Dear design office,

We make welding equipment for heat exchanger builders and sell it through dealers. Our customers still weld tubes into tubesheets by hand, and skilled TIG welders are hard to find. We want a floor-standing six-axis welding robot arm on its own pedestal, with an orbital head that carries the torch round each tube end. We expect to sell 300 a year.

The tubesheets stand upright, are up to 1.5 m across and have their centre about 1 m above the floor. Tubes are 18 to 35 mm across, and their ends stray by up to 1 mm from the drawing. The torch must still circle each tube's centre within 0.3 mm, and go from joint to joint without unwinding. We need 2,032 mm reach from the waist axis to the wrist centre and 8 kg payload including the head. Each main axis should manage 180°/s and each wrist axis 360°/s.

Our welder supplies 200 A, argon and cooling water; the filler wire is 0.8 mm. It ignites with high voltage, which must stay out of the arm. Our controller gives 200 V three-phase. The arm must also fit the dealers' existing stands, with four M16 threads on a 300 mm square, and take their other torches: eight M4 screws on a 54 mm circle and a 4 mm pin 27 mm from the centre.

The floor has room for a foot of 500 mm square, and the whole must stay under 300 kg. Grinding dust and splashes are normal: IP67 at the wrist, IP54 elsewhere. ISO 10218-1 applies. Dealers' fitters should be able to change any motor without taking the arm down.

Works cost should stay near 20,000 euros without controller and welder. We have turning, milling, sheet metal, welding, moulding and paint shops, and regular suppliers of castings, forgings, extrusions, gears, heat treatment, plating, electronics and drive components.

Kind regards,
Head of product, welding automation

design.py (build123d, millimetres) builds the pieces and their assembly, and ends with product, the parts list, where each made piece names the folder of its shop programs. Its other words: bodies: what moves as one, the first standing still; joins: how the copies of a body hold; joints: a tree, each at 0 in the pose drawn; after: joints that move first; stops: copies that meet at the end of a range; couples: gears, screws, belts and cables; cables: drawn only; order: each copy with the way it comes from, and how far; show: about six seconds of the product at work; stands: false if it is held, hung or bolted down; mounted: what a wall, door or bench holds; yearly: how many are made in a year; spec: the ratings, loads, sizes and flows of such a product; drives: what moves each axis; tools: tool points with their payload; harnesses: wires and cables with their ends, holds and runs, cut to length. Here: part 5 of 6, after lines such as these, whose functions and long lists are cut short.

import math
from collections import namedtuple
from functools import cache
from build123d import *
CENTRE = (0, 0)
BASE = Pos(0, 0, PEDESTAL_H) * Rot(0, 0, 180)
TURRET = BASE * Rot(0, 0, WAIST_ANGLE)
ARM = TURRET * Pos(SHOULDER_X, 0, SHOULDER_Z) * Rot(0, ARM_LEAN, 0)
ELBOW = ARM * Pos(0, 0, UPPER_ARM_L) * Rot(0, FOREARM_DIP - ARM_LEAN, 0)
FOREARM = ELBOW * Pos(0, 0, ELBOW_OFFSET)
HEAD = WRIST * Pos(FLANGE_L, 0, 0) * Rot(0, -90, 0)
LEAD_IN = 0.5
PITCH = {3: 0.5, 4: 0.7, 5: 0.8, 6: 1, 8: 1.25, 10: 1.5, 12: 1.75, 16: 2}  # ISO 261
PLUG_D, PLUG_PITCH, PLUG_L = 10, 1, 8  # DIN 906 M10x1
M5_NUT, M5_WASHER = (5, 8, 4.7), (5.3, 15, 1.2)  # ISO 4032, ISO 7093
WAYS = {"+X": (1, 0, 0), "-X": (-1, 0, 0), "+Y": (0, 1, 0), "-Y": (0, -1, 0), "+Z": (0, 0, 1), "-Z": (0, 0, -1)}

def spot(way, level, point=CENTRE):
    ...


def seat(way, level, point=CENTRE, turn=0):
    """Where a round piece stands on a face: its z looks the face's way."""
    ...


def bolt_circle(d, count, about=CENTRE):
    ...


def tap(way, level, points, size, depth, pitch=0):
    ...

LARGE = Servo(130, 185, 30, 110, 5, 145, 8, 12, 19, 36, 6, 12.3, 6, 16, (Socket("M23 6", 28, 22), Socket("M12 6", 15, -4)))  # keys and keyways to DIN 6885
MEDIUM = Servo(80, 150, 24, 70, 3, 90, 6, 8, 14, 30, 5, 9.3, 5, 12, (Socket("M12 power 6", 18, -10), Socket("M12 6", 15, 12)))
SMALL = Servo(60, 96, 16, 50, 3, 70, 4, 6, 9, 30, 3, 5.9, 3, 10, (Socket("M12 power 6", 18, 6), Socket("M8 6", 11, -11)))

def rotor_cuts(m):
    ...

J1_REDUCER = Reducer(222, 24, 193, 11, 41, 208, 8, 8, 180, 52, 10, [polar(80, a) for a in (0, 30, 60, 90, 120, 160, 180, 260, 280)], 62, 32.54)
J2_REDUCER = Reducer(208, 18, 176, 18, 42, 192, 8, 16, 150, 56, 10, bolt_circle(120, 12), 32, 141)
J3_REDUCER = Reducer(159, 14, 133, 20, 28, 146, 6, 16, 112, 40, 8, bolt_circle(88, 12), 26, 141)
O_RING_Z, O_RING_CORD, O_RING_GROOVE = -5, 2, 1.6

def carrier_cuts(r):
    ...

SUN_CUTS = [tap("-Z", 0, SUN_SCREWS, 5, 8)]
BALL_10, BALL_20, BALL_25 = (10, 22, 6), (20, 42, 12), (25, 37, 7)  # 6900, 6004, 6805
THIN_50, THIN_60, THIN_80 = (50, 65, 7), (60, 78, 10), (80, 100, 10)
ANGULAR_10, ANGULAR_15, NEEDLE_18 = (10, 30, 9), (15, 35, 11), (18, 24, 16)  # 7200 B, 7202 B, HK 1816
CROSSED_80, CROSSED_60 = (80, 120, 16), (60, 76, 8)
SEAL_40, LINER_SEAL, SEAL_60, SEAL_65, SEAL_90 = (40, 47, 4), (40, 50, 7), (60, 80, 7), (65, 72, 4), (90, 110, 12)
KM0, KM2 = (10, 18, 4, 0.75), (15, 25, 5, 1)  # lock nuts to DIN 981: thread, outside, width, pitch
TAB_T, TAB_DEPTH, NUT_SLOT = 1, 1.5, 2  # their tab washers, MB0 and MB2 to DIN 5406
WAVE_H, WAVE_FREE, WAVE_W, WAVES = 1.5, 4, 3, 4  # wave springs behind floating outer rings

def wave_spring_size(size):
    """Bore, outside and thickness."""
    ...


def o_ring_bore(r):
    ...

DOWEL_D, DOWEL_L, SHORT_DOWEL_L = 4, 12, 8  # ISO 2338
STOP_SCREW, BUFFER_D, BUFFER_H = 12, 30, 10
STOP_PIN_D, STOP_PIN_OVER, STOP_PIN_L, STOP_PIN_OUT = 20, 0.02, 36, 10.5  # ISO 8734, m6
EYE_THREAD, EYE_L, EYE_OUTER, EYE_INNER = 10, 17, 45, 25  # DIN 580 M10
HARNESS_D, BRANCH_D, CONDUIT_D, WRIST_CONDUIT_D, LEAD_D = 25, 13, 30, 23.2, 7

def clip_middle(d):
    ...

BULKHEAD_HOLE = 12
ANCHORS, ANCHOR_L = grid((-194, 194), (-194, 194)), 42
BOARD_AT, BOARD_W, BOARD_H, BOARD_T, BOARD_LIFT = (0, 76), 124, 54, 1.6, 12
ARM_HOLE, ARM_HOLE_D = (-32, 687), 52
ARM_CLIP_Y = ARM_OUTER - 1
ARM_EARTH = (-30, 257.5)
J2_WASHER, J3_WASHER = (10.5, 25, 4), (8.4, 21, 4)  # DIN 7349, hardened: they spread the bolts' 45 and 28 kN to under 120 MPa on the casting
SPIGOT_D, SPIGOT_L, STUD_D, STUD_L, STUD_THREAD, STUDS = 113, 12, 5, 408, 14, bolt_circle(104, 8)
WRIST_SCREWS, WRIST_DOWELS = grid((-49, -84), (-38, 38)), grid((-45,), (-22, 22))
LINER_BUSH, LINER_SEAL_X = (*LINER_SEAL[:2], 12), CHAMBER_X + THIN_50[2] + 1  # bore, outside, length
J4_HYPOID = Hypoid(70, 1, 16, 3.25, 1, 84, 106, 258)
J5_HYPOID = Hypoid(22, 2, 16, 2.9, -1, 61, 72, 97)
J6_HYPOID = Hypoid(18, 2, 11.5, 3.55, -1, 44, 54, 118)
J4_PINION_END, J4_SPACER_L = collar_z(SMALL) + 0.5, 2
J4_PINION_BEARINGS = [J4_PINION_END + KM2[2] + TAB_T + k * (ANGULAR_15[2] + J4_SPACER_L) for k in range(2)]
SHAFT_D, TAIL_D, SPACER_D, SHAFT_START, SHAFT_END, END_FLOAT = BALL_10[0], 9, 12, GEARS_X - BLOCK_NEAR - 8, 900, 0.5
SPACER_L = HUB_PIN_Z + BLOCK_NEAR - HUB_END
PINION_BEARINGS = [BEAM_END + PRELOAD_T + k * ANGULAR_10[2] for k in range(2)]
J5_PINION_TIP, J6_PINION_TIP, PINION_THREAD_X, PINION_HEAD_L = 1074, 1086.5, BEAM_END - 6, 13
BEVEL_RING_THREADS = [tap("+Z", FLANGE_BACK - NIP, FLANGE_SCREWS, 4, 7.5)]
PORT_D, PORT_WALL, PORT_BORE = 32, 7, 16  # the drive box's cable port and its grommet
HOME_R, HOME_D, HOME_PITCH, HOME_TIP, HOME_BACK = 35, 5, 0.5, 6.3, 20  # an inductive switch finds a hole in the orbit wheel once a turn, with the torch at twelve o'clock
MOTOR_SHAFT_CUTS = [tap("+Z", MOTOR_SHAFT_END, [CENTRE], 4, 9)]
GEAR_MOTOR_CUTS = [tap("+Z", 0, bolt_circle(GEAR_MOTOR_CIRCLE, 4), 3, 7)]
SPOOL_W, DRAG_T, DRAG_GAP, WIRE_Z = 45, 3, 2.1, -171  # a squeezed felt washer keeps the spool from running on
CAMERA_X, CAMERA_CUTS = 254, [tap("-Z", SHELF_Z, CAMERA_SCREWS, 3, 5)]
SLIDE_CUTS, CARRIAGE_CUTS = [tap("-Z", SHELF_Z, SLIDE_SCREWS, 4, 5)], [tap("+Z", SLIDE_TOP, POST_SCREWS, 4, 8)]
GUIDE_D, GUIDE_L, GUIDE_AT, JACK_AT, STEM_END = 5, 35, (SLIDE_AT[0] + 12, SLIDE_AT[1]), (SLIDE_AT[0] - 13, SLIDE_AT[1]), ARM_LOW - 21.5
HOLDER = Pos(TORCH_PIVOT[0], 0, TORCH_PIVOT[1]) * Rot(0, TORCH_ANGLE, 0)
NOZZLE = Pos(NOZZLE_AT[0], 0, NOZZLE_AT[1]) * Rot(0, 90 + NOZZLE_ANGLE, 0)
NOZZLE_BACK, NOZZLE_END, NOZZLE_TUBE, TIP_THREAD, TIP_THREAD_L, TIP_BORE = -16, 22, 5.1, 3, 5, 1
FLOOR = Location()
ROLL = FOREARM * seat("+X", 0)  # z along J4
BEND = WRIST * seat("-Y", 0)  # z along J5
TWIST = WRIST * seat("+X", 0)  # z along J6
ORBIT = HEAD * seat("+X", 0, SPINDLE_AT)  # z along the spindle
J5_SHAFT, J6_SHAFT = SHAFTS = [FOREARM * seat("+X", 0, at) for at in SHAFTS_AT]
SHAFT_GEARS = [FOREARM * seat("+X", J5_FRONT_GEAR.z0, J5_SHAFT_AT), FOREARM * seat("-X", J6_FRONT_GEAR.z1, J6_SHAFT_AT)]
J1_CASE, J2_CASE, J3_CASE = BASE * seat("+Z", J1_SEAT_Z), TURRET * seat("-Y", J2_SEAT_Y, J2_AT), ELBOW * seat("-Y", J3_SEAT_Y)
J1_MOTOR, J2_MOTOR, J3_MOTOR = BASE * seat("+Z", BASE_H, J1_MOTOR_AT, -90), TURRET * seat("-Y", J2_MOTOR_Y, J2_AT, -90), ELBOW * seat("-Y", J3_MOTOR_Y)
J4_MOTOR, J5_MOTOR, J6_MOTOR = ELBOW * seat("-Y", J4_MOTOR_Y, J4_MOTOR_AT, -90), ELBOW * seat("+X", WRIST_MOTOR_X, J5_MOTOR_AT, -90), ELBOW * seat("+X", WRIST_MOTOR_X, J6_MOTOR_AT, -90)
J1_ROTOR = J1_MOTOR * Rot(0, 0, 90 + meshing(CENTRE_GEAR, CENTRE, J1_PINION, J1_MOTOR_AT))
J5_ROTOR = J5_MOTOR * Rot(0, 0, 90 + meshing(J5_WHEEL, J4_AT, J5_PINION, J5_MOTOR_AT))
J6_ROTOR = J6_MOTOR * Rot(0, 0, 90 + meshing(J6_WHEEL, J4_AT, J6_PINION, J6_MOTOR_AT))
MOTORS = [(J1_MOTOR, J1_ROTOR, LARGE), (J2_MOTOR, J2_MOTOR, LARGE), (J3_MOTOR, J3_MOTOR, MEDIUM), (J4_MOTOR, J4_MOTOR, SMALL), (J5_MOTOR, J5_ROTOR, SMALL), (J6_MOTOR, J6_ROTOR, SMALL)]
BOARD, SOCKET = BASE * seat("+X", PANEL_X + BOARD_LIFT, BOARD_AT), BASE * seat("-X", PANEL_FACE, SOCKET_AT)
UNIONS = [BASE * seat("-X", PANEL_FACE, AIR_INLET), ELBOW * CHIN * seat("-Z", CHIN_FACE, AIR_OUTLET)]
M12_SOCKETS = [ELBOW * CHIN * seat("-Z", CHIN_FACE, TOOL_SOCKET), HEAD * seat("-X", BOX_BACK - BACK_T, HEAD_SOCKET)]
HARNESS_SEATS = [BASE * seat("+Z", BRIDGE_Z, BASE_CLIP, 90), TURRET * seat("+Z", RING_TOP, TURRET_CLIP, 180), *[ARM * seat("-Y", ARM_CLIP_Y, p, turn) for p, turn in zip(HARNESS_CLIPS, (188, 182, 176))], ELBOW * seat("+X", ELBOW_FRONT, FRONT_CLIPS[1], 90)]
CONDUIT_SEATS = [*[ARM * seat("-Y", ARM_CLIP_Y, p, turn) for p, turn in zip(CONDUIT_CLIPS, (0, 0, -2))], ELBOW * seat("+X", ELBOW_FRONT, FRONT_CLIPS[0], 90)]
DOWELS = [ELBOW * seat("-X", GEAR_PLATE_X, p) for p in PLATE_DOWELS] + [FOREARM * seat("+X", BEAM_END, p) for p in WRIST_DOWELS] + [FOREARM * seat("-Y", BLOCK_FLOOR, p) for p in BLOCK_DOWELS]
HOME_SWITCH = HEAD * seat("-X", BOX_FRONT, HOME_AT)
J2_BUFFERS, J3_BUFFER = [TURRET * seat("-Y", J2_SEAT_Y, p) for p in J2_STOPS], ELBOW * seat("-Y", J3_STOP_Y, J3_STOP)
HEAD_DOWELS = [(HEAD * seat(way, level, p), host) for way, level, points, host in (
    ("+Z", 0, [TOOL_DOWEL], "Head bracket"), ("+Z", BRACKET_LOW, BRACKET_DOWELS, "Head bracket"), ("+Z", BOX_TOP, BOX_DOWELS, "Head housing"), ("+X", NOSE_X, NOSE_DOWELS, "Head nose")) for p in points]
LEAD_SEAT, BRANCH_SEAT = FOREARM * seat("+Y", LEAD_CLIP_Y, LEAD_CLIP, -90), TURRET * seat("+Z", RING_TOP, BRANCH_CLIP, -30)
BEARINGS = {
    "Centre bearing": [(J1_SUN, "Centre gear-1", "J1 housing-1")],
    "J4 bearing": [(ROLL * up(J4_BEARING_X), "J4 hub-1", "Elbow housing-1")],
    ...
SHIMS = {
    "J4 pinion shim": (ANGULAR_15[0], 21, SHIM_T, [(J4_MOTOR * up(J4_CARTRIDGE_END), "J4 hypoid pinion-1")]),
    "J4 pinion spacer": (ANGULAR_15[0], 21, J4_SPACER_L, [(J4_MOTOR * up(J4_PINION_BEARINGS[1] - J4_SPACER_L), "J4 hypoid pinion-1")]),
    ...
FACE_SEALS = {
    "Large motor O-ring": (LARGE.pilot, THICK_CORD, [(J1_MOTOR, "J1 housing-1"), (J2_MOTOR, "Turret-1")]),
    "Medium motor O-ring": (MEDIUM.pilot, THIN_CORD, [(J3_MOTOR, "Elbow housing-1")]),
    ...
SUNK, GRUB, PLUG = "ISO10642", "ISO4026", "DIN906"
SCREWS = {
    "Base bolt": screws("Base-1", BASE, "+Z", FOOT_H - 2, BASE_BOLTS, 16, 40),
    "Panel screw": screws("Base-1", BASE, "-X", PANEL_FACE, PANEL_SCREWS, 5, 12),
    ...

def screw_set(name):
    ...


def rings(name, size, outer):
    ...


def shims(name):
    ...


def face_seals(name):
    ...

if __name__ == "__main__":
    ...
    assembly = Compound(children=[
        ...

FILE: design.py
        *rings("J4 bearing", CROSSED_80, False),  # J4 bearing inner
        *rings("J4 bearing", CROSSED_80, True),  # J4 bearing outer
        *rings("J5 tube bearing", THIN_60, False),  # J5 tube bearing inner
        *rings("J5 tube bearing", THIN_60, True),  # J5 tube bearing outer
        *rings("J6 tube bearing", THIN_50, False),  # J6 tube bearing inner
        *rings("J6 tube bearing", THIN_50, True),  # J6 tube bearing outer
        *rings("Wrist bearing", CROSSED_60, False),  # Wrist bearing inner
        *rings("Wrist bearing", CROSSED_60, True),  # Wrist bearing outer
        *rings("Shaft bearing", BALL_10, False),  # Shaft bearing inner
        *rings("Shaft bearing", BALL_10, True),  # Shaft bearing outer
        *rings("J4 pinion bearing", ANGULAR_15, False),  # J4 pinion bearing inner
        *rings("J4 pinion bearing", ANGULAR_15, True),  # J4 pinion bearing outer
        *rings("Wrist pinion bearing", ANGULAR_10, False),  # Wrist pinion bearing inner
        *rings("Wrist pinion bearing", ANGULAR_10, True),  # Wrist pinion bearing outer
        *rings("Idler bearing", BALL_20, False),  # Idler bearing inner
        *rings("Idler bearing", BALL_20, True),  # Idler bearing outer
        *rings("Spindle bearing", BALL_25, False),  # Spindle bearing inner
        *rings("Spindle bearing", BALL_25, True),  # Spindle bearing outer
        *shims("J4 pinion shim"),  # J4 pinion shim
        *shims("J4 pinion spacer"),  # J4 pinion spacer
        *shims("J4 ring shim"),  # J4 ring shim
        *shims("Wrist pinion shim"),  # Wrist pinion shim
        *shims("Preload shim"),  # Preload shim
        *shims("Wrist ring shim"),  # Wrist ring shim
        *shims("Idler shim"),  # Idler shim
        *face_seals("Large motor O-ring"),  # Large motor O-ring
        *face_seals("Medium motor O-ring"),  # Medium motor O-ring
        *face_seals("Small motor O-ring"),  # Small motor O-ring
        *face_seals("Grease way O-ring"),  # Grease way O-ring
        *face_seals("Arm O-ring"),  # Arm O-ring
        *face_seals("J4 O-ring"),  # J4 O-ring
        *face_seals("Retainer O-ring"),  # Retainer O-ring
        *face_seals("Wrist O-ring"),  # Wrist O-ring
        *screw_set("Base bolt"),  # Base bolt
        *screw_set("Panel screw"),  # Panel screw
        *screw_set("Socket screw"),  # Socket screw
        *screw_set("Standoff screw"),  # Standoff screw
        *screw_set("Board screw"),  # Board screw
        *screw_set("Battery box screw"),  # Battery box screw
        *screw_set("Battery screw"),  # Battery screw
        *screw_set("Earth screw"),  # Earth screw
        *screw_set("Earth stud"),  # Earth stud
        *screw_set("Housing screw"),  # Housing screw
        *screw_set("J1 grease plug"),  # J1 grease plug
        *screw_set("J1 motor screw"),  # J1 motor screw
        *screw_set("J1 pinion screw"),  # J1 pinion screw
        *screw_set("Sun screw"),  # Sun screw
        *screw_set("J1 case screw"),  # J1 case screw
        *screw_set("J1 stop screw"),  # J1 stop screw
        *screw_set("Cable tube screw"),  # Cable tube screw
        *screw_set("Turret bolt"),  # Turret bolt
        *screw_set("J2 case screw"),  # J2 case screw
        *screw_set("J1 outlet plug"),  # J1 outlet plug
        *screw_set("J2 outlet plug"),  # J2 outlet plug
        *screw_set("J2 motor screw"),  # J2 motor screw
        *screw_set("J2 sun screw"),  # J2 sun screw
        *screw_set("Shoulder cover screw"),  # Shoulder cover screw
        *screw_set("Shoulder bolt"),  # Shoulder bolt
        *screw_set("Arm earth stud"),  # Arm earth stud
        *screw_set("J2 grease plug"),  # J2 grease plug
        *screw_set("Elbow bolt"),  # Elbow bolt
        *screw_set("J3 grease plug"),  # J3 grease plug
        *screw_set("J3 case screw"),  # J3 case screw
        *screw_set("J3 stop screw"),  # J3 stop screw
        *screw_set("J3 outlet plug"),  # J3 outlet plug
        *screw_set("J3 motor screw"),  # J3 motor screw
        *screw_set("J3 sun screw"),  # J3 sun screw
        *screw_set("J4 motor screw"),  # J4 motor screw
        *screw_set("J4 grease plug"),  # J4 grease plug
        *screw_set("J4 outlet plug"),  # J4 outlet plug
        *screw_set("J4 retainer screw"),  # J4 retainer screw
        *screw_set("Gear plate screw"),  # Gear plate screw
        *screw_set("Wrist motor screw"),  # Wrist motor screw
        *screw_set("J5 pinion screw"),  # J5 pinion screw
        *screw_set("J6 pinion screw"),  # J6 pinion screw
        *screw_set("Elbow cover screw"),  # Elbow cover screw
        *screw_set("Facet cover screw"),  # Facet cover screw
        *screw_set("Chin screw"),  # Chin screw
        *screw_set("Junction screw"),  # Junction screw
        *screw_set("J4 ring screw"),  # J4 ring screw
        *screw_set("Block screw"),  # Block screw
        *screw_set("Beam cover screw"),  # Beam cover screw
        *screw_set("Forearm grease plug"),  # Forearm grease plug
        *screw_set("Forearm outlet plug"),  # Forearm outlet plug
        *screw_set("Wrist bolt"),  # Wrist bolt
        *screw_set("Wrist cover screw"),  # Wrist cover screw
        *screw_set("Wrist grease plug"),  # Wrist grease plug
        *screw_set("Wrist outlet plug"),  # Wrist outlet plug
        *screw_set("J5 retainer screw"),  # J5 retainer screw
        *screw_set("J5 ring screw"),  # J5 ring screw
        *screw_set("Idler screw"),  # Idler screw
        *screw_set("Idler bearing screw"),  # Idler bearing screw
        *screw_set("J5 hub screw"),  # J5 hub screw
        *screw_set("J6 retainer screw"),  # J6 retainer screw
        *screw_set("Flange screw"),  # Flange screw
        *screw_set("Tool screw"),  # Tool screw
        *screw_set("Bracket screw"),  # Bracket screw
        *screw_set("Spacer screw"),  # Spacer screw
        *screw_set("Front plate screw"),  # Front plate screw
        *screw_set("Back plate screw"),  # Back plate screw
        *screw_set("Nose screw"),  # Nose screw
        *screw_set("Cartridge screw"),  # Cartridge screw
        *screw_set("Collector screw"),  # Collector screw
        *screw_set("Orbit pinion screw"),  # Orbit pinion screw
        *screw_set("Orbit motor screw"),  # Orbit motor screw
        *screw_set("Disc screw"),  # Disc screw
        *screw_set("Carrier grub"),  # Carrier grub
        *screw_set("Pinch screw"),  # Pinch screw
        *screw_set("Slide screw"),  # Slide screw
        *screw_set("Camera screw"),  # Camera screw
        *screw_set("Feeder screw"),  # Feeder screw
        *screw_set("Spool post screw"),  # Spool post screw
        *screw_set("Spool case screw"),  # Spool case screw
        *screw_set("Post screw"),  # Post screw
        *screw_set("Jack screw"),  # Jack screw
        *screw_set("Holder screw"),  # Holder screw
        *screw_set("Torch grub"),  # Torch grub
        *screw_set("Nozzle grub"),  # Nozzle grub
    ])


# ---------------------------------------------------------------- product
def at(frame, *point):
    return [round(v, 3) for v in (frame * Pos(*point or (0, 0, 0))).position]


def toward(frame, way="+Z"):
    return [round(v, 6) for v in (frame * Pos(*WAYS.get(way, way))).position - frame.position]


def first(names):
    """Copies from a list of names; -1 may be left off."""
    return [n if n.rpartition("-")[2].isdigit() or n[0] == "@" else f"{n}-1" for n in names.split(", ")]


def numbered(name, count, start=1):
    return ", ".join(f"{name}-{k}" for k in range(start, start + count))


def male(d, length, pitch=0, top=0):
    return [{"male": True, "d": d, "pitch": pitch or PITCH[d], "from": [0, 0, top], "to": [0, 0, top - length]}]


def tapped(cuts):
    return [{"male": False, "d": c.d, "pitch": c.more, "from": at(seat(c.way, c.level, p)), "to": at(seat(c.way, c.level, p), 0, 0, -c.depth)} for c in cuts for p in c.points]


def bought(name, finish, grams, material="steel", **more):
    return {"bought": name, "finish": finish, "material": material, "grams": grams, **more}


YELLOW, BLACK, GREY, RED = "#f0cd20 paint", "#1c1c1e paint", "#c8c8c0 paint", "#b81a18 plastic"
IRON, CAST_ALU, ALU, SHEET_ALU, MILD, SHEET, GEAR_STEEL, SHAFT_STEEL, LAMINATE, ACETAL = (
    "ductile iron", "aluminium A356", "aluminium 6061-T6", "aluminium 5052-H32", "mild steel S235", "steel DC01", "case-hardening steel 16MnCr5", "steel C45", "phenolic laminate", "acetal (POM)")
MADE = [
    (MILD, GREY, "Foot plate, Column, Top plate"),
    ("structural steel S355", BLACK, "Stop post"),
    (IRON, BLACK, "Base, J1 housing"),
    (IRON, YELLOW, "Turret"),
    (CAST_ALU, YELLOW, "Shoulder cover, Upper arm, Elbow housing, Elbow cover, Sleeve, Beam cover"),
    (CAST_ALU, BLACK, "Facet cover, Wrist housing, Wrist body"),
    (SHEET, BLACK, "Connector panel, Chin plate"),
    (SHEET_ALU, "aluminium", "Rating plate, Serial plate, Head back plate"),
    (SHEET_ALU, YELLOW, "Seam band"),
    (ALU, YELLOW, "Forearm tube"),
    (ALU, "black anodised", "J4 retainer, Wrist cover, Torch carrier, Torch post"),
    (ALU, "aluminium", "Gear plate, Liner, Bearing block, Head bracket, Head front plate, Head nose, Spindle cartridge, Spool post, Torch arm"),
    ("aluminium 6063-T6", "aluminium", "Head housing"),
    (GEAR_STEEL, "steel", "Centre gear, J1 pinion, J5 pinion, J6 pinion, J5 wheel, J6 wheel, J5 front gear, J6 front gear, Shaft gear, Orbit wheel, Orbit pinion"),
    (SHAFT_STEEL, "steel", "Cable tube, J5 tube, J6 tube, Drive shaft, Coupling, Idler shaft, Seal sleeve"),
    (SHAFT_STEEL, "blackened steel", "J4 cartridge, J4 hub, J5 hub, Wrist retainer, Flange, Spindle, Torch stem"),
    (LAMINATE, "#7f9c78 plastic", "Rotor disc"),
    (LAMINATE, "#8e908a plastic", "Head spacer"),
    (LAMINATE, "#8a3a26 plastic", "Torch holder"),
    (LAMINATE, "black plastic", "Spool case"),
    (ACETAL, "black plastic", "Battery lid, Conduit bushing"),
    ("brass C360", "brass", "Wire nozzle"),
    ("FR4", "green", "Encoder board"),
]
PIECES = {name: {"folder": name.lower().replace(" ", "_"), "material": material, "finish": finish} for material, finish, names in MADE for name in names.split(", ")}
for size, m, rating, grams in (("Large", LARGE, "130 frame, 200 V, 2 kW, 8 N m, peak 24 N m, 9 A, up to 5,000 rpm", (5800, 2100, 1400, 300)),
                               ("Medium", MEDIUM, "80 frame, 200 V, 1 kW, 3.2 N m, peak 9.6 N m, 5 A, up to 6,000 rpm", (2200, 750, 700, 150)),
                               ("Small", SMALL, "60 frame, 200 V, 200 W, 0.64 N m, peak 1.9 N m, 1.6 A, up to 6,000 rpm", (700, 240, 280, 80))):
    name = f"AC servo motor {rating}, with shaft seal, 24 V brake and absolute encoder"
    PIECES |= {f"{size} stator": bought(name, BLACK, grams[0]), f"{size} rotor": bought(name, "steel", grams[1], threads=tapped(rotor_cuts(m))),
               f"{size} brake": bought(name, BLACK, grams[2]), f"{size} encoder": bought(name, RED, grams[3], "PBT-GF30")}
for joint, r, kind, grams in (("J1", J1_REDUCER, "hollow, 490 N m, tilting moment 1,764 N m (momentary 3,528 N m)", (2650, 10800, 650)), ("J2", J2_REDUCER, "1,000 N m", (4050, 9000, 170)), ("J3", J3_REDUCER, "400 N m", (1950, 4250, 100))):
    name = f"cycloidal reducer {r.d} mm, {kind}, ratio {r.ratio}, with main bearings and output seal"
    PIECES |= {f"{joint} reducer case": bought(name, "blackened steel", grams[0]), f"{joint} reducer carrier": bought(name, "blackened steel", grams[1], threads=tapped(carrier_cuts(r))),
               f"{joint} reducer sun": bought(name, "steel", grams[2], threads=tapped(SUN_CUTS * (r is J1_REDUCER))), f"{joint} O-ring": {"bought": f"ORING {o_ring_bore(r)}x{O_RING_CORD}"}}

for joint, ratio, grams, (d, _, _, pitch), start, top in (("J4", J4_HYPOID.ratio, (77, 710), KM2, J4_PINION_END, J4_PINION_BEARINGS[0]), ("J5", J5_HYPOID.ratio, (212, 75), KM0, PINION_THREAD_X, PINION_BEARINGS[0]),
                                                          ("J6", J6_HYPOID.ratio, (217, 134), KM0, PINION_THREAD_X, PINION_BEARINGS[0])):
    name, top = f"hypoid reducer set, ratio {ratio}, hardened and lapped", top + 2 * pitch  # the nut's thread runs on under the bearing
    PIECES |= {f"{joint} hypoid pinion": bought(name, "steel", grams[0], threads=male(d, top - start, pitch, top)), f"{joint} hypoid ring": bought(name, "steel", grams[1])}
for kind, (d, outside, width, pitch), grams in (("J4 pinion nut", KM2, 10), ("Wrist pinion nut", KM0, 4)):
    PIECES[kind] = bought(f"slotted lock nut DIN981 M{d}x{pitch}, {outside} x {width}", "steel", grams, threads=tapped([tap("-Z", 0, [CENTRE], d, width, pitch)]))
for kind, size, grams in (("J4 tab washer", KM2, 2.5), ("Wrist tab washer", KM0, 1.4)):
    PIECES[kind] = bought(f"tab washer DIN5406 for a lock nut M{size[0]}, {TAB_T} thick", "steel", grams)
for kind, size, grams in (("J5 wave washer", THIN_60, 3.3), ("J6 wave washer", THIN_50, 2.3)):
    PIECES[kind] = bought("wave spring washer for a bearing, {} x {} x {}, ".format(*wave_spring_size(size)) + f"free height {WAVE_FREE}, 85 N at {WAVE_H}", "blackened steel", grams, "spring steel")
for kind, (hole, d, t, _) in SHIMS.items():
    PIECES[kind] = bought(f"shim ring {hole} x {d} x {t}, spring steel", "steel", round(0.006 * (d * d - hole * hole) * t, 1))
for kind, size, grams in (("Shoulder washer", J2_WASHER, 12), ("Elbow washer", J3_WASHER, 9)):
    PIECES[kind] = bought("heavy washer DIN7349 {} x {} x {}, hardened steel".format(*size), "blackened steel", grams)
for kind, name, grams in (("Centre bearing", "deep groove ball bearing 61816, 80 x 100 x 10, 13 kN", (70, 80)), ("J4 bearing", "crossed roller bearing 80 x 120 x 16, split outer ring, 42.1 kN", (298, 402)),
                          ("J5 tube bearing", "deep groove ball bearing 61812, 60 x 78 x 10, 11 kN", (48, 56)), ("J6 tube bearing", "deep groove ball bearing 61810, 50 x 65 x 7, 6 kN", (24, 28)),
                          ("Wrist bearing", "crossed roller bearing 60 x 76 x 8, slim, full complement, 7.6 kN, static 11.7 kN", (44, 50)),
                          ("J4 pinion bearing", "angular contact ball bearing 7202 B, 15 x 35 x 11, 8.3 kN", (19, 26)), ("Wrist pinion bearing", "angular contact ball bearing 7200 B, 10 x 30 x 9, 7 kN", (12, 18))):
    PIECES |= {f"{kind} inner": bought(name, "steel", grams[0]), f"{kind} outer": bought(name, "steel", grams[1])}
for kind, size, grams in (("J1 seal", SEAL_60, 36), ("J4 seal", SEAL_90, 83), ("Liner seal", LINER_SEAL, 26), ("Wrist seal", SEAL_65, 5), ("J6 inner seal", SEAL_40, 3)):
    PIECES[kind] = bought("rotary shaft seal {} x {} x {}, type A, nbr".format(*size), "black rubber", grams, "rubber NBR")
for name, (d, cord, _) in FACE_SEALS.items():
    PIECES[name] = {"bought": f"ORING {d + 2 * LEAD_IN:g}x{cord}"}
for name, group in SCREWS.items():
    PIECES[name] = (bought("taper screw plug DIN906 M10x1, steel, hexagon socket 5", "steel", 3, threads=male(PLUG_D, PLUG_L, PLUG_PITCH)) if group.standard == PLUG
                    else {"bought": f"{group.standard} M{group.d}x{group.length}", "finish": "blackened steel"})
for kind, d in (("Harness clip", HARNESS_D), ("Branch clip", BRANCH_D), ("Conduit clip", CONDUIT_D), ("Lead clip", LEAD_D)):
    PIECES[kind] = bought(f"cushioned loop clamp for a bundle of {d} mm, steel and rubber, M6", "zinc steel", round(0.6 * d))
BEVEL_SET, COLLECTOR = "straight bevel gearbox set 36:29, hollow, hardened and lapped", "rotary collector (slip ring) 200 A, insulated for the welder's ignition peak, with gas, two water and fourteen signal ways"
CONNECTOR = "heavy-duty modular connector, size 16B, 400 V, with 9 contacts of 40 A, 27 of 10 A, earth and a screened signal module: panel socket, and latched hood with M32 twin gland"
GEAR_MOTOR, GAP_SLIDE = "DC servo gear motor 36 mm with encoder, 24 V 30 W, 60 rpm, 3 N m", "lead screw actuator with guide and home switch, 24 V stepper, 16 mm stroke, 60 N"
NEEDLE_BEARING = "drawn cup needle roller bearing HK1816, 18 x 24 x 16, 11.6 kN, static 17.3 kN"
SPINDLE_BEARING = "deep groove ball bearing 6805-2RS, 25 x 37 x 7, with rubbing seals, 4.3 kN"
PIECES |= {
    "Shaft bearing inner": {"bought": "BEARING 6900"}, "Shaft bearing outer": {"bought": "BEARING 6900"},
    "Idler bearing inner": {"bought": "BEARING 6004"}, "Idler bearing outer": {"bought": "BEARING 6004"},
    "Spindle bearing inner": bought(SPINDLE_BEARING, "steel", 11), "Spindle bearing outer": bought(SPINDLE_BEARING, "steel", 11),
    "Needle cup": bought(NEEDLE_BEARING, "steel", 10), "Needle cage": bought(NEEDLE_BEARING, "steel", 8),
    "Liner bush": bought("dry-running polymer plain bush {} x {} x {}".format(*LINER_BUSH), "dark grey plastic", 5, ACETAL),
    "Shaft spacer": bought(f"spacer sleeve {SHAFT_D} x {SPACER_D} x {SPACER_L:g}, steel", "steel", 4),
    "Stop buffer": bought(f"ring buffer {BUFFER_D} x {BUFFER_H} for an M{STOP_SCREW} cap head, polyurethane rubber, 90 Shore A", "black rubber", 6, "rubber"),
    "J2 stop buffer": bought(f"ring buffer {BUFFER_D} x {BUFFER_H}, bore {STOP_PIN_D}, polyurethane rubber, 90 Shore A", "black rubber", 5, "rubber"),
    "J2 stop pin": bought(f"hardened dowel pin {STOP_PIN_D} m6 x {STOP_PIN_L}, steel, ISO 8734", "steel", 88),
    "Home switch": bought("inductive proximity switch M5x0.5 with lock nut, 24 V, PNP, range 1.5 mm, with lead", "nickel", 6, "stainless steel 304", threads=male(HOME_D, HOME_TIP, HOME_PITCH)),
    "Wire tip": bought("wire guide tip M3 for 0.8 mm wire, bore 1.0, CuCrZr", "copper", 1.4, "copper", threads=male(TIP_THREAD, TIP_THREAD_L)),
    "Anchor": {"bought": f"ROD M16x{ANCHOR_L}"}, "Anchor washer": {"bought": "ISO7089 M16"}, "Anchor nut": {"bought": "ISO4032 M16"},  # the anchors go on 125 mm into the floor, bonded
    "Clip screw": {"bought": "ISO4762 M6x10"}, "Cell": {"bought": "CELL AA"},
    "Panel socket": bought(CONNECTOR, "grey paint", 140, "aluminium A380"), "Hood": bought(CONNECTOR, "grey paint", 210, "aluminium A380"),
    "Air union": bought("push-in bulkhead union for 6 mm hose, M12x1, 10 bar", "nickel", 22, "brass", threads=male(BULKHEAD_HOLE, 12, 1)),
    "Signal socket": bought("M12 panel socket, 8 poles, 30 V 2 A", "nickel", 18, "brass", threads=male(BULKHEAD_HOLE, 12, 1)),
    "Standoff": bought("brass spacer pillar, 12 long, tapped M3 right through", "brass", 2, "brass", threads=tapped([tap("-Z", 0, [CENTRE], 3, BOARD_LIFT)])),
    "Battery box": bought("panel battery holder for four AA cells in series, with spring contacts and leads", "black plastic", 45, "ABS"),
    "J1 pinion washer": bought("countersunk shaft end washer M6, 25 x 4, steel", "blackened steel", 13),
    "Pinion washer": bought("penny washer M3, 12 x 1, zinc steel", "zinc steel", 1),
    "Orbit pinion washer": bought("countersunk shaft end washer M4, 15 x 2.5, steel", "blackened steel", 3),
    "End washer": bought("countersunk shaft end washer M4, 27 x 2.5, steel", "blackened steel", 10),
    "Spacer washer": bought("large washer ISO7093 {} x {} x {}, hardened steel".format(*M5_WASHER), "zinc steel", 1.4),
    "Head dowel": {"bought": f"ISO2338 {DOWEL_D}x{SHORT_DOWEL_L}"}, "Bracket nut": {"bought": "ISO4032 M5"},
    "Drag washer": bought(f"wool felt washer 16 x 24 x {DRAG_T}", "grey felt", 0.3, "felt"),
    "Eye bolt": bought("eye bolt DIN580 M10, 230 kg, steel C15E, zinc-plated", "zinc steel", 100, threads=male(EYE_THREAD, EYE_L)),
    "Core plug": bought(f"cupped sealing plug for a {ARM_HOLE_D} mm hole", "black plastic", 12, "LDPE"),
    "Port grommet": bought(f"snap-in grommet for a {PORT_D} mm hole in a {PORT_WALL} mm wall, bore {PORT_BORE}", "black rubber", 9, "rubber NBR"),
    "Junction": bought("angled central torch connector, 200 A, insulated for the welder's ignition peak, with gas, water and signal ways", "nickel", 190, "brass"),
    "Dowel": {"bought": f"ISO2338 {DOWEL_D}x{DOWEL_L}"}, "Flange pin": {"bought": f"ISO2338 {DOWEL_D}x{DOWEL_L}"}, "Guide pin": {"bought": f"ISO2338 {GUIDE_D}x{GUIDE_L}"},
    "Tube dowel": {"bought": f"ISO2338 {DOWEL_D}x{SHORT_DOWEL_L}"}, "Forearm nut": {"bought": "ISO4032 M5", "finish": "blackened steel"},
    "Forearm stud": bought(f"double-ended stud M{STUD_D} x {STUD_L}, class 8.8", "blackened steel", 62, threads=male(STUD_D, STUD_THREAD + 2) + male(STUD_D, STUD_THREAD, top=STUD_THREAD - STUD_L)),
    "Shaft pin": bought("coiled spring pin ISO 8750 3 x 16, 5.5 kN", "blackened steel", 0.5, "spring steel"),
    "Key": bought("parallel key DIN6885 B 6 x 6 x 12, steel C45", "steel", 3.4),
    "Bevel wheel": bought(BEVEL_SET, "steel", 245), "Bevel ring": bought(BEVEL_SET, "steel", 179, threads=tapped(BEVEL_RING_THREADS)),
    "Collector stator": bought(COLLECTOR, "black plastic", 320, "brass"), "Collector rotor": bought(COLLECTOR, "copper", 260, "copper"),
    "Orbit motor": bought(GEAR_MOTOR, "steel", 409, threads=tapped(GEAR_MOTOR_CUTS)), "Orbit motor shaft": bought(GEAR_MOTOR, "steel", 28, threads=tapped(MOTOR_SHAFT_CUTS)),
    "Gap slide": bought(GAP_SLIDE, BLACK, 160, ALU, threads=tapped(SLIDE_CUTS)), "Gap carriage": bought(GAP_SLIDE, BLACK, 50, ALU, threads=tapped(CARRIAGE_CUTS)),
    "Wire spool": bought("welding wire 0.8 mm on a spool S 100, 0.5 kg", "steel", 540, "stainless steel 304"),
    "Wire feeder": bought("miniature wire drive for 0.8 mm wire, with 24 V 8 W gear motor", "aluminium", 280, ALU),
    "Camera": bought("machine vision camera, 30 mm body, 24 V 3 W, with lens and red ring light", "dark grey paint", 70, ALU, threads=tapped(CAMERA_CUTS)),
    "Torch": bought("water-cooled TIG machine torch, 200 A, with ceramic cup and 2.4 mm tungsten", "#e8c8c0 plastic", 60, "copper"),
    "Radius knob": bought("knurled thumb screw M5 x 10, with collar, head 20 x 11.5", "steel", 15, threads=male(5, 10)),
    "Swivel knob": bought("knurled thumb screw M5 x 25, with long collar, head 20 x 36", "steel", 32, threads=male(5, 25)),
}


def motor(size, number, parts="stator rotor brake encoder"):
    return ", ".join(f"{size} {part}-{number}" for part in parts.split())


def motor_case(size, *numbers):
    return ", ".join(motor(size, k, "stator brake encoder") for k in numbers)


BODIES = {name: first(copies) for name, copies in {
    "base": "Base, J1 housing",
    "J1 rotor": "Large rotor, J1 pinion, J1 pinion washer",
    "J1 sun": "Centre gear, J1 reducer sun",
    "turret": f"Turret, J1 reducer carrier, Cable tube, Eye bolt, Eye bolt-2, Shoulder cover, J2 reducer case, J2 O-ring, {motor_case('Large', 2)}, Harness clip-2, Clip screw-2, Branch clip, Clip screw-12",
    "J2 rotor": "Large rotor-2, J2 reducer sun",
    "upper arm": f"Upper arm, Core plug, J2 reducer carrier, J3 reducer carrier, {numbered('Shoulder washer', 12)}, {numbered('Elbow washer', 12)}, "
                 f"{numbered('Harness clip', 3, 3)}, {numbered('Clip screw', 3, 3)}, {numbered('Conduit clip', 3)}, {numbered('Clip screw', 3, 7)}",
    "elbow": f"Elbow housing, Elbow cover, Facet cover, Chin plate, Air union-2, Signal socket, Junction, Gear plate, J6 wave washer, J4 cartridge, J4 retainer, J3 reducer case, J3 O-ring, {motor_case('Medium', 1)}, {motor_case('Small', 1, 2, 3)}, "
             "Harness clip-6, Clip screw-6, Conduit clip-4, Clip screw-10",
    "J3 rotor": "Medium rotor, J3 reducer sun",
    "J4 rotor": "Small rotor, J4 hypoid pinion, J4 tab washer, J4 pinion nut",
    "J5 rotor": "Small rotor-2, J5 pinion, Pinion washer",
    "J6 rotor": "Small rotor-3, J6 pinion, Pinion washer-2",
    "forearm": "Sleeve, Forearm tube, Seam band, J4 hub, J4 hypoid ring, Beam cover, Bearing block, Bearing block-2, Wrist housing, Wrist cover, Wrist retainer, Lead clip, Clip screw-11, "
               f"J5 wave washer, {numbered('Forearm stud', len(STUDS))}, {numbered('Forearm nut', len(STUDS))}",
    "J5 tube": "J5 tube",
    "J6 tube": "J6 tube",
    "J5 shaft": "Drive shaft, Shaft gear, Shaft spacer, Coupling, J5 hypoid pinion, Wrist tab washer, Wrist pinion nut, Needle cage",
    "J6 shaft": "Drive shaft-2, Shaft gear-2, Shaft spacer-2, Coupling-2, J6 hypoid pinion, Wrist tab washer-2, Wrist pinion nut-2, Needle cage-2",
    "wrist": "Wrist body, J5 hub, J5 hypoid ring, Wrist retainer-2",
    "idler": "Idler shaft, Bevel wheel, J6 hypoid ring, End washer, End washer-2",
    "head": f"Flange, Bevel ring, {numbered('Spacer washer', 8)}, {numbered('Bracket nut', 4)}, Conduit bushing, Head bracket, Head spacer, Head housing, Head back plate, Head front plate, Head nose, Spindle cartridge, Collector stator, Orbit motor, Signal socket-2, Home switch, Port grommet",
    "orbit rotor": "Orbit motor shaft, Orbit pinion, Orbit pinion washer",
    "spindle": "Spindle, Collector rotor, Rotor disc, Torch carrier, Spool post, Drag washer, Wire spool, Spool case, Wire feeder, Camera, Gap slide",  # the spool turns on its post as wire is drawn
    "torch": "Torch, Gap carriage, Torch post, Torch stem, Radius knob, Swivel knob, Torch arm, Torch holder, Wire nozzle, Wire tip",  # stem and arm are jacked for tubes of 16 to 40 mm, then locked by the knob
}.items()}
# Bought seals, bushes, dowels, keys and spring pins get their grip from their own oversize; they are drawn at their nominal sizes
PRESSED = [first(pair) for pair in (
    "J1 seal, J1 housing", "J4 seal, J4 retainer", "Liner, Gear plate", "Liner seal, Sleeve", "Liner bush, Sleeve", "Wrist seal, Wrist retainer", "Wrist seal-2, Wrist retainer-2",
    "J6 inner seal, Bevel ring", "Seal sleeve, Wrist body", "Needle cup, Wrist housing", "Needle cup-2, Wrist housing",
    "J2 stop pin, Turret", "J2 stop pin-2, Turret", "J2 stop buffer, J2 stop pin", "J2 stop buffer-2, J2 stop pin-2", "Stop buffer, J3 stop screw",
    "J5 wheel, J5 tube", "J5 front gear, J5 tube", "J6 wheel, J6 tube", "J6 front gear, J6 tube",
    "Dowel, Elbow housing", "Dowel-2, Elbow housing", *[f"Dowel-{k}, Sleeve" for k in range(3, len(DOWELS) + 1)], *[f"Head dowel-{k}, {host}" for k, (_, host) in enumerate(HEAD_DOWELS, 1)],
    "Shaft pin, Shaft gear", "Shaft pin-2, Coupling", "Shaft pin-3, Coupling", "Shaft pin-4, Shaft gear-2", "Shaft pin-5, Coupling-2", "Shaft pin-6, Coupling-2", "Flange pin, Flange", "Flange pin-2, Flange",
    *[f"Key-{k}, Idler shaft" for k in range(1, 5)], "Tube dowel, J4 hub", "Tube dowel-2, Sleeve", "Orbit wheel, Spindle", "Guide pin, Torch arm")]
# Rings are pressed on k6 journals and into M7 seats, but for these, which slide in: they are clamped endwise, or float
SLIDING_RINGS = ("Centre bearing outer", "J4 bearing", "Wrist bearing", "Wrist pinion bearing", "J4 pinion bearing inner", "Shaft bearing outer", "J5 tube bearing outer", "J6 tube bearing outer",
                 "Idler bearing outer", "Idler bearing inner-2")
RINGS = [[f"{kind} {ring}-{k}", host] for kind, seats in BEARINGS.items() for k, (_, *hosts) in enumerate(seats, 1) for ring, host in zip(("inner", "outer"), hosts)]
LAID_IN = [(f"{name}-{k}", host) for name, (*_, seats) in (FACE_SEALS | SHIMS).items() for k, (_, host) in enumerate(seats, 1)]
for guest, host in [(copy, group.host) for name, group in SCREWS.items() for copy in first(numbered(name, len(group.places)))] + PRESSED + RINGS + LAID_IN:
    next(copies for copies in BODIES.values() if host in copies).append(guest)
PRESSED += [pair for pair in RINGS if not pair[0].startswith(SLIDING_RINGS)]


def hinge(name, on, moves, frame, way="+Z", limits=None, drawn=0):
    return {"name": name, "type": "hinge", "on": on, "moves": moves, "at": at(frame), "axis": toward(frame, way)} | ({"range": [v - drawn for v in limits]} if limits else {})


def unit(follows, drive, ratio, between):
    return {"follows": follows, "drive": drive, "ratio": ratio, "between": first(between), "unit": True}


def spur(follows, gear, drive, driver, between):
    return {"follows": follows, "drive": drive, "ratio": -driver.teeth / gear.teeth, "between": first(between)}


def drive(joint, by, rated, peak, speed, brake=True):
    return {"joint": joint, "by": first(by), "rated": rated, "peak": peak, "speed": speed, "brake": brake}


def put(copies, frame=None, way="+Z", travel=80):
    return {"put": first(copies)} | ({"from": toward(frame, way), "travel": travel} if frame else {})


def path(frame, *moves):
    return {"path": [toward(frame, move) for move in moves]}


def tighten(name, travel=30):
    group = SCREWS[name]
    return put(numbered(name, len(group.places)), group.places[0], "+Z", group.length + travel)


def tighten_each(name):
    return [put(f"{name}-{k}", place, travel=20) for k, place in enumerate(SCREWS[name].places, 1)]


def bearing(kind, number=1):
    return f"{kind} inner-{number}, {kind} outer-{number}"


def aside(name, *steps):
    return {"group": name, "steps": list(steps)}


def clip(name, number, screw, place):
    return put(f"{name}-{number}", place, travel=20), put(f"Clip screw-{screw}", place, travel=20)


def seal(name, number=1):
    return put(f"{name}-{number}", FACE_SEALS[name][2][number - 1][0], "-Z", 20)


def geared_motor(joint, size, number, frame, gear, screw, washer=None):
    return (aside(f"{joint} motor", put(motor(size, number)), put(gear, frame), *[put(washer, frame)] if washer else [], tighten(screw)), seal(f"{size} motor O-ring", number), put(f"@{joint} motor", frame, "-Z", 160))


def reducer(joint, frame):
    return (aside(f"{joint} reducer", put(f"{joint} reducer case, {joint} reducer carrier"), put(f"{joint} O-ring", frame, "-Z", 30)), put(f"@{joint} reducer", frame), tighten(f"{joint} case screw"))


def drive_shaft(number):
    return aside(f"drive shaft {number}", put(f"Drive shaft-{number}"), put(f"Shaft gear-{number}", ROLL, "-Z"), put(f"Shaft pin-{3 * number - 2}", FOREARM, "-Y"),
                 put(f"Shaft spacer-{number}", SHAFT_GEARS[number - 1], travel=170)), put(f"@drive shaft {number}", ROLL, travel=200)


def wrist_pinion(number, screwed=None):
    """screwed: the set, if its ring is there already and the pinion is wound into its teeth."""
    name, lead = f"J{number + 4} hypoid pinion", screwed and screwed.starts * screwed.pitch
    return (put(f"Needle cup-{number}, Needle cage-{number}", ROLL, "-Z", 110),
            aside(name, put(name), put(f"Wrist pinion shim-{number}", ROLL, "-Z", 100), *[put(bearing("Wrist pinion bearing", 2 * number - k), ROLL, "-Z", 100) for k in range(2)],
                  put(f"Wrist tab washer-{number}", ROLL, "-Z"), put(f"Wrist pinion nut-{number}", ROLL, "-Z")),
            put(f"@{name}") | path(ROLL, (0, 0, -2 * lead), (0, 0, -120)) | {"lead": screwed.hand * lead, "at": at(SHAFTS[number - 1])} if screwed else put(f"@{name}", ROLL, "-Z", 130),
            put(f"Preload shim-{number}", ROLL, "-Z"))


WAIST_STEPS = [
    aside("waist", put("J1 housing"), put("J1 seal", BASE), *tighten_each("J1 grease plug"),
          aside("sun", put("Centre gear"), put("J1 reducer sun", BASE), tighten("Sun screw"), put(bearing("Centre bearing"), BASE, "-Z")), put("@sun", BASE),
          *geared_motor("J1", "Large", 1, J1_ROTOR, "J1 pinion", "J1 pinion screw", "J1 pinion washer"), tighten("J1 motor screw"), *reducer("J1", J1_CASE),
          put("Stop post", BASE), tighten("J1 stop screw")),
    aside("panel", put("Connector panel"), put("Panel socket, Hood", SOCKET), tighten("Socket screw"), put("Air union", UNIONS[0]),
          put(numbered("Standoff", 4), BOARD), tighten("Standoff screw"), put("Encoder board", BOARD), tighten("Board screw")),
    aside("base", put("Base"), *clip("Harness clip", 1, 1, HARNESS_SEATS[0]), tighten("Earth stud"), put("@waist", BASE, travel=220), tighten("Housing screw"),
          put("Battery box", BASE, "+Y"), tighten("Battery box screw"), put(numbered("Cell", 4), BASE, "+Y"), put("Battery lid", BASE, "+Y"), tighten("Battery screw"), put("Rating plate, Serial plate", BASE, "+Y"), tighten("Earth screw")),
]
FOREARM_STEPS = [
    aside("J5 tube", put("J5 tube"), put("J5 front gear", ROLL), put(bearing("J5 tube bearing"), ROLL, "-Z", 130)),
    aside("J6 tube", put("J6 tube"), put(bearing("J6 tube bearing", 2), ROLL), put("J6 front gear", ROLL), put(bearing("J6 tube bearing", 3), ROLL)),
    aside("J4 hub", put("J4 hub"), put("Tube dowel", FOREARM, "-Y"), put("J5 wave washer", ROLL)),
    aside("forearm", put("Sleeve"), put("Dowel-3, Dowel-4", ROLL), put(numbered("Dowel", 4, 5) + ", Tube dowel-2", FOREARM, "-Y"),
          tighten("Forearm outlet plug"), put(numbered("Forearm stud", len(STUDS)), ROLL, "-Z"), put("@J6 tube", ROLL, "-Z", 530), put("@J5 tube", ROLL, "-Z", 620),
          put("Forearm tube", ROLL, "-Z", 550), put("Seam band", ROLL, "-Z", 550), put("@J4 hub", ROLL, "-Z", 170), put(numbered("Forearm nut", len(STUDS)), ROLL, "-Z", 140),
          aside("J4 retainer", put("J4 retainer"), put("J4 seal", ROLL)), put("@J4 retainer", ROLL, "-Z", 130), put(bearing("J4 bearing"), ROLL, "-Z", 130),
          put("J4 ring shim", ROLL, "-Z", 130), put("J4 hypoid ring", ROLL, "-Z", 130), tighten("J4 ring screw", 90)),
]
ELBOW_STEPS = [
    aside("elbow", put("Elbow housing"), tighten("J4 grease plug"), tighten("J4 outlet plug"), tighten("J3 outlet plug"), put("Dowel, Dowel-2", ROLL, "-Z"), *reducer("J3", J3_CASE), tighten("J3 stop screw"), put("Stop buffer", J3_BUFFER, travel=20),
          *geared_motor("J3", "Medium", 1, J3_MOTOR, "J3 reducer sun", "J3 sun screw"), tighten("J3 motor screw", 120),
          aside("J4 cartridge", put("J4 cartridge"), put(bearing("J4 pinion bearing"), J4_MOTOR, "-Z"), put("J4 pinion spacer", J4_MOTOR), put(bearing("J4 pinion bearing", 2), J4_MOTOR), put("J4 pinion shim", J4_MOTOR),
                put("J4 hypoid pinion", J4_MOTOR), put("J4 tab washer", J4_MOTOR, "-Z"), put("J4 pinion nut", J4_MOTOR, "-Z")), seal("Small motor O-ring", 4), put("@J4 cartridge", J4_MOTOR, "-Z"),
          seal("J4 O-ring"), put("@forearm", ROLL, travel=130), *[put(f"J4 retainer screw-{k}") | path(ROLL, (0, 0, 30), (*p, 0)) for k, p in enumerate(bolt_circle(132, 8), 1)], put("J5 wheel", ROLL, "-Z", 120), put("J6 wheel", ROLL, "-Z", 120),
          put(bearing("J6 tube bearing"), ROLL, "-Z", 120),  # warm, like the wheels, and pressed home against the anvil in the sleeve's bore
          put("Liner seal", ROLL, travel=210), put("Liner bush", ROLL, travel=210),
          aside("gear plate", put("Gear plate"), put("J6 wave washer", ROLL), put("Liner", ROLL)), put("@gear plate", ROLL, "-Z", 740), tighten("Gear plate screw"),
          seal("Small motor O-ring"), put(motor("Small", 1), J4_MOTOR, "-Z"), tighten("J4 motor screw", 80),
          *geared_motor("J5", "Small", 2, J5_ROTOR, "J5 pinion", "J5 pinion screw", "Pinion washer"),
          *geared_motor("J6", "Small", 3, J6_ROTOR, "J6 pinion", "J6 pinion screw", "Pinion washer-2"), tighten("Wrist motor screw", 80),
          put("Junction", ELBOW), tighten("Junction screw")),
]
WRIST_STEPS = [
    aside("shafts", put("Bearing block-2"), *[put(bearing("Shaft bearing", k), ROLL) for k in (3, 4)], *drive_shaft(1), *drive_shaft(2), *[put(bearing("Shaft bearing", k), ROLL, travel=150) for k in (1, 2)],
          put("Bearing block", ROLL, travel=150), put(numbered("Coupling", 2), ROLL), put("Shaft pin-2, Shaft pin-5", FOREARM, "-Y")),
    aside("flange", put("Flange"), put(numbered("Flange pin", 2), TWIST, "-Z"), aside("J6 retainer", put("Wrist retainer-2"), put("Wrist seal-2", TWIST)), put("@J6 retainer", TWIST), put(bearing("Wrist bearing", 2), TWIST, "-Z"),
          put("Wrist ring shim-2", TWIST, "-Z"), aside("bevel ring", put("Bevel ring"), put("J6 inner seal", TWIST)), put("@bevel ring", TWIST, "-Z"), tighten("Flange screw")),
    aside("idler", put("Idler shaft"), put(bearing("Idler bearing"), BEND, "-Z"), put("Idler shim", BEND), put("Idler shim-2", BEND, "-Z"), put(numbered("Key", 2), BEND, "+X"), put(numbered("Key", 2, 3), BEND, "-X"),
          put("J5 hub", BEND, "-Z"), put("Bevel wheel", BEND, "-Z"), put("End washer", BEND, "-Z"), tighten("Idler screw")),
    aside("wrist body", put("Wrist body"), put("Seal sleeve", TWIST), tighten("Wrist outlet plug"), seal("Retainer O-ring", 2), put("@flange", TWIST), tighten("J6 retainer screw"),
          seal("Retainer O-ring", 3), put("@idler", BEND), tighten("J5 hub screw")),
    aside("wrist", put("Wrist housing"), put(bearing("Wrist bearing"), BEND, "-Z"), seal("Retainer O-ring"), put("Wrist retainer", BEND, "-Z"), put("Wrist seal", BEND, "-Z"), tighten("J5 retainer screw"),
          put("@wrist body", BEND, "-Z"), put("Wrist ring shim", BEND), put("J5 hypoid ring", BEND), tighten("J5 ring screw"), *wrist_pinion(1, J5_HYPOID), *wrist_pinion(2),
          put("J6 hypoid ring", BEND), put("Idler shim-3", BEND), put(bearing("Idler bearing", 2), BEND), put("End washer-2", BEND), tighten("Idler bearing screw"),
          seal("Wrist O-ring"), put("Wrist cover", BEND), tighten("Wrist cover screw"), tighten("Wrist grease plug")),
]
HEAD_STEPS = [
    aside("orbit drive", put("Head front plate"), put("Spindle cartridge", ORBIT, "-Z"), tighten("Cartridge screw"), put("Home switch", HOME_SWITCH), put("Orbit motor, Orbit motor shaft", ORBIT, "-Z"), tighten("Orbit motor screw"),
          put("Orbit pinion", ORBIT), put("Orbit pinion washer", ORBIT), tighten("Orbit pinion screw"), put(bearing("Spindle bearing"), ORBIT), put("Spindle", ORBIT), put("Orbit wheel", ORBIT),
          aside("nose", put("Head nose"), put(bearing("Spindle bearing", 2), ORBIT, "-Z"), put(numbered("Head dowel", 2, 6), ORBIT, "-Z")), put("@nose", ORBIT), tighten("Nose screw"),
          put("Collector stator, Collector rotor", ORBIT, "-Z"), tighten("Collector screw")),
    aside("drive box", put("Head housing"), put("@orbit drive", ORBIT, travel=150), tighten("Front plate screw"),
          aside("back plate", put("Head back plate"), put("Signal socket-2", M12_SOCKETS[1])), put("@back plate", ORBIT, "-Z"), tighten("Back plate screw"), put(numbered("Head dowel", 2, 4), HEAD), put("Port grommet", HEAD)),
    aside("torch", put("Torch holder"), put("Torch", HEAD * HOLDER, "+X"), tighten("Torch grub"), aside("nozzle", put("Wire nozzle"), put("Wire tip", HEAD * HOLDER * NOZZLE)),
          put("@nozzle", HEAD * HOLDER * NOZZLE, "-Z"), tighten("Nozzle grub"), put("Torch arm", HEAD, "+Y"), tighten("Holder screw"), put("Guide pin", HEAD), tighten("Jack screw")),
    aside("carrier", put("Torch carrier"), put("Rotor disc", ORBIT, "-Z"), tighten("Disc screw"), put("Gap slide, Gap carriage", HEAD), tighten("Slide screw"), put("Camera", HEAD), tighten("Camera screw"),
          put("Wire feeder", HEAD, "+Y"), tighten("Feeder screw"), put("Spool post", HEAD, "-Z"), tighten("Spool post screw"), put("Drag washer", HEAD, "-Z"), put("Wire spool", HEAD, "-Z"), put("Spool case", HEAD, "-Z"), tighten("Spool case screw"),
          put("Torch post", HEAD), tighten("Post screw"), put("Torch stem", HEAD), put("Radius knob", HEAD, "+Y"), put("@torch", HEAD), put("Swivel knob", HEAD)),
    aside("bracket", put("Head bracket"), put("Conduit bushing", HEAD), put("Head dowel", HEAD), put(numbered("Head dowel", 2, 2), HEAD, "-Z"),
          aside("spacer", put("Head spacer"), put(numbered("Spacer washer", 4), HEAD)), put("@spacer", HEAD, "-Z"), tighten("Bracket screw"),
          put(numbered("Spacer washer", 4, 5), HEAD, "-Z"), put(numbered("Bracket nut", 4), HEAD, "-Z")),
]
ORDER = [
    put(numbered("Anchor", 4)), aside("pedestal", put("Foot plate"), put("Column", FLOOR), put("Top plate", FLOOR)), put("@pedestal", FLOOR),
    put(numbered("Anchor washer", 4), FLOOR), put(numbered("Anchor nut", 4), FLOOR),
    *WAIST_STEPS, put("@base", BASE), tighten("Base bolt"), put("Cable tube", TURRET, travel=130), tighten("Cable tube screw"), aside("turret", put("Turret"), seal("Grease way O-ring")), put("@turret", TURRET), tighten("Turret bolt"), put(numbered("Eye bolt", 2), TURRET),
    tighten("J1 outlet plug"), tighten("J2 outlet plug"), put(numbered("J2 stop pin", 2), TURRET, "-Y"), put(numbered("J2 stop buffer", 2), TURRET, "-Y"),
    *clip("Harness clip", 2, 2, HARNESS_SEATS[1]), *clip("Branch clip", 1, 12, BRANCH_SEAT), *reducer("J2", J2_CASE), *geared_motor("J2", "Large", 2, J2_MOTOR, "J2 reducer sun", "J2 sun screw"), tighten("J2 motor screw", 150),
    aside("upper arm", put("Upper arm"), seal("Arm O-ring"), seal("Arm O-ring", 2)), put("@upper arm", ARM, "-Y"), put(numbered("Shoulder washer", 12), ARM, "-Y"), tighten("Shoulder bolt"), tighten("J2 grease plug"), tighten("Arm earth stud"), put("Core plug", ARM, "+Y"),
    *FOREARM_STEPS, *ELBOW_STEPS, put("@elbow", ARM, "+Y"), put(numbered("Elbow washer", 12), ARM, "-Y"), tighten("Elbow bolt"), tighten("J3 grease plug"),
    *WRIST_STEPS, put("@shafts", FOREARM, "-Y"), tighten("Block screw"), put("@wrist", ROLL), *[put(f"Wrist bolt-{k}") | path(ROLL, (0, 0, 24), (0, 2 * z, 0)) for k, (_, z) in enumerate(WRIST_SCREWS, 1)], put("Shaft pin-3, Shaft pin-6", FOREARM, "-Y"),
    put("Beam cover", FOREARM, "-Y"), tighten("Beam cover screw"), tighten("Forearm grease plug"),
    *[step for k in range(3, 7) for step in clip("Harness clip", k, k, HARNESS_SEATS[k - 1])], *[step for k in range(1, 5) for step in clip("Conduit clip", k, k + 6, CONDUIT_SEATS[k - 1])],
    *clip("Lead clip", 1, 11, LEAD_SEAT),
    *HEAD_STEPS, put("@bracket", TWIST), tighten("Tool screw"), put("@drive box", TWIST), tighten("Spacer screw"), put("@carrier", ORBIT), tighten("Carrier grub"), tighten("Pinch screw"),
    aside("chin plate", put("Chin plate"), put("Air union-2, Signal socket", UNIONS[1])), put("@chin plate", UNIONS[1], travel=40), tighten("Chin screw"),
    put("@panel", SOCKET), tighten("Panel screw"), put("Shoulder cover", TURRET, "+Y", 200), tighten("Shoulder cover screw"),
    put("Elbow cover", ELBOW, "+Y", 110), tighten("Elbow cover screw"), put("Facet cover", ELBOW, "+Y"), tighten("Facet cover screw"),
]


# Supply rails; each reaches the arm through the connection cable or the process conduit:
#   200 V three-phase from the controller's six-axis amplifier, 9 A to J1 and to J2, 5 A to J3, 1.6 A to each wrist motor: "J1 power" and "Arm"
#     peaks of a second are three times that, on 40 A contacts at the base and 28 A and 16 A plugs at the motors; power and signals come in a cable and an insert each
#     the motors have jacketed 600 V cables, whose screens are clamped all round in the motors' plugs and on the earthed frame of the panel socket
#   24 V, 3.6 A from the controller's stop board to the six brakes, in the same harnesses; a stop button opens this rail and the amplifier's contactors
#   24 V, 0.15 A from the amplifier to the encoder board, whose regulator gives 5 V, 0.6 A to the six encoders (4.83 V at least at the farthest): "Encoder link", "J1 encoder" and "Arm"
#     the encoder cables' screens meet on the board's earth track, which its four posts and the link's drain wires join to the panel and the socket's earth
#   6 V, 0.3 mA from four AA cells through a fuse and a diode on the encoder board, which keeps the encoders' counts: "Cells"
#   protective earth to each motor's frame with its phases, and to studs of their own in the base and on the upper arm: "Earth" and "Arm"; the controller's breaker and fuses guard its rails
#   24 V, 0.7 A and air at 5 bar to the tool socket and the union under the elbow: "Arm"
#   24 V, 1.5 A from the process cabinet's orbit driver to the orbit motor, and its encoder and home switch back: "Process" and "Orbit motor"
#   weld current (200 A peak), argon and water from the welder; 24 V, 2 A to camera, feeder and gap slide, and its home switch back: "Process", "Wrist conduit", the collector, "Torch"
def end(copy, by, frame, point, out, row=None, **more):
    return {"on": first(copy)[0], "by": by, "at": at(frame, *point), "out": toward(frame, out), **more} | ({"row": toward(frame, row)} if row else {})


def open_end(frame, point, out, body):
    return {"by": "open", "at": at(frame, *point), "out": toward(frame, out), "body": body}


def board_end(ref):
    return {"board": "Encoder board-1", "ref": ref}


def socket_end(x):
    return end("Panel socket", "ferrule", SOCKET, (x, 0, -8), "-Z", pitch=0)


def motor_end(axis, number):
    """The power (0) or the encoder (1) plug; the power plugs behind the gear plate are angled."""
    frame, _, m = MOTORS[axis - 1]
    plug, d, offset = m.sockets[number]
    angled = {"exit": toward(frame, "+X")} if axis > 4 and number == 0 else {}
    return end(BRAKES[axis - 1], plug, frame, ((m.frame + d) / 2, offset, m.cap - m.length + m.socket_l), "+Z", "+Y", keyed="coded insert", **angled)


def clip_hold(copy, place, d):
    return {"by": copy, "at": at(place, *clip_middle(d)), "along": toward(place, "+Y")}


def breakout(frame, point, along):
    return {"at": at(frame, *point), "along": toward(frame, along)}


def run(start, length, stop, frame=FLOOR, *points, **more):
    return {"via": [start, length, *[at(frame, *p) for p in points], stop], **more}


def servo_cables(axis):
    """Only thin cables bear the waist's twist, so a large motor has one for its phases and one for earth and brake."""
    size, amps, jackets = {LARGE: (1.5, 9, (6.5, 5.5)), MEDIUM: (0.75, 5, (6.5,)), SMALL: (0.34, 1.6, (5.5,))}[MOTORS[axis - 1][2]]
    nets = [(f"U{axis}", "red", amps), (f"V{axis}", "white", amps), (f"W{axis}", "black", amps), ("PE", "green-yellow", 0), ("BRAKE+", "orange 0.34 mm2", 0.6), ("BRAKE-", "blue 0.34 mm2", 0.6)]
    cores, count = [[net, str(6 * axis - 6 + pin), str(pin), colour, current] for pin, (net, colour, current) in enumerate(nets, 1)], len(nets) // len(jackets)
    return [{"kind": f"{count}x{size} screened 600 V PTFE robot cable", "d": d, "from": "socket", "to": f"m{axis}", "cores": cores[k * count:(k + 1) * count]} for k, d in enumerate(jackets)]


def cable(start, stop, nets, d=5, amps=0.1, first_pin=1, size=0.14):
    return {"kind": f"{len(nets)}x{size} screened robot cable, twisted pairs", "d": d, "from": start, "to": stop,
            "cores": [[net, str(first_pin + k), str(k + 1), *(("green-yellow", 0) if net == "PE" else (CORE_COLOURS[k % len(CORE_COLOURS)], amps))] for k, net in enumerate(nets)]}

def line(kind, d, start, stop):
    return {"kind": kind, "d": d, "from": start, "to": stop}


def weld_lines(start, stop):
    return [line("water-cooled welding current hose, 200 A, insulated for the welder's ignition peak", 6, start, stop), line("PU hose 4x2.5, argon", 4, start, stop), line("PU hose 4x2.5, water", 4, start, stop)]


def thin_wires(start, stop, nets, amps, first_pin=1):
    return [[net, f"{start}.{first_pin + k}", f"{stop}.{k + 1}", f"AWG24 flex {CORE_COLOURS[k]}", amps] for k, net in enumerate(nets)]


BRAKES = ["Large brake-1", "Large brake-2", "Medium brake-1", "Small brake-1", "Small brake-2", "Small brake-3"]
CORE_COLOURS = ["red", "black", "brown", "grey", "green", "yellow", "white", "blue"]
EARTH_WIRE = "2.5 mm2 flex green-yellow"
ORBIT_NETS, TOOL_NETS = ["ORBIT+", "ORBIT-", "+24VH", "0VH", "ORBIT_A", "ORBIT_B", "ORBIT_HOME"], ["+24VE", "0VE", "RI1", "RI2", "RO1", "RO2"]
CAMERA_NETS, GAP_NETS, FEED_NETS = ["+24VC", "0VC", "TXP", "TXN", "RXP", "RXN"], ["GAP_A+", "GAP_A-", "GAP_B+", "GAP_B-", "GAP_HOME", "GAP_COMMON"], ["FEED+", "FEED-"]
ROTOR_NETS, CONDUIT = CAMERA_NETS + GAP_NETS + FEED_NETS, "conduit 22"
HARNESSES = [
    {"name": "Arm", "after": "Clip screw-6",
     "ends": {"socket": socket_end(0), "board": board_end("J3"), "air in": end("Air union", "fitting", UNIONS[0], (0, 0, -12), "-Z"), "air out": end("Air union-2", "fitting", UNIONS[1], (0, 0, -12), "-Z"),
              "tool": end("Signal socket", "solder", M12_SOCKETS[0], (0, 0, -12), "-Z", pitch=1),
              "arm": end("Arm earth stud", "ring M6", ARM, tuple(spot("-Y", ARM_CLIP_Y, ARM_EARTH)), "+Z", "-Y"),
              **{f"{kind}{axis}": motor_end(axis, number) for axis in range(2, 7) for number, kind in enumerate("me")}},
     "holds": {**{f"c{k}": clip_hold(f"Harness clip-{k}", place, HARNESS_D) for k, place in enumerate(HARNESS_SEATS, 1)},
               "branch": clip_hold("Branch clip-1", BRANCH_SEAT, BRANCH_D), "shoulder": breakout(TURRET, (-14, -13, 369), "+X"), "neck": breakout(ELBOW, (230, 20, 88), (-2, 1, 0))},
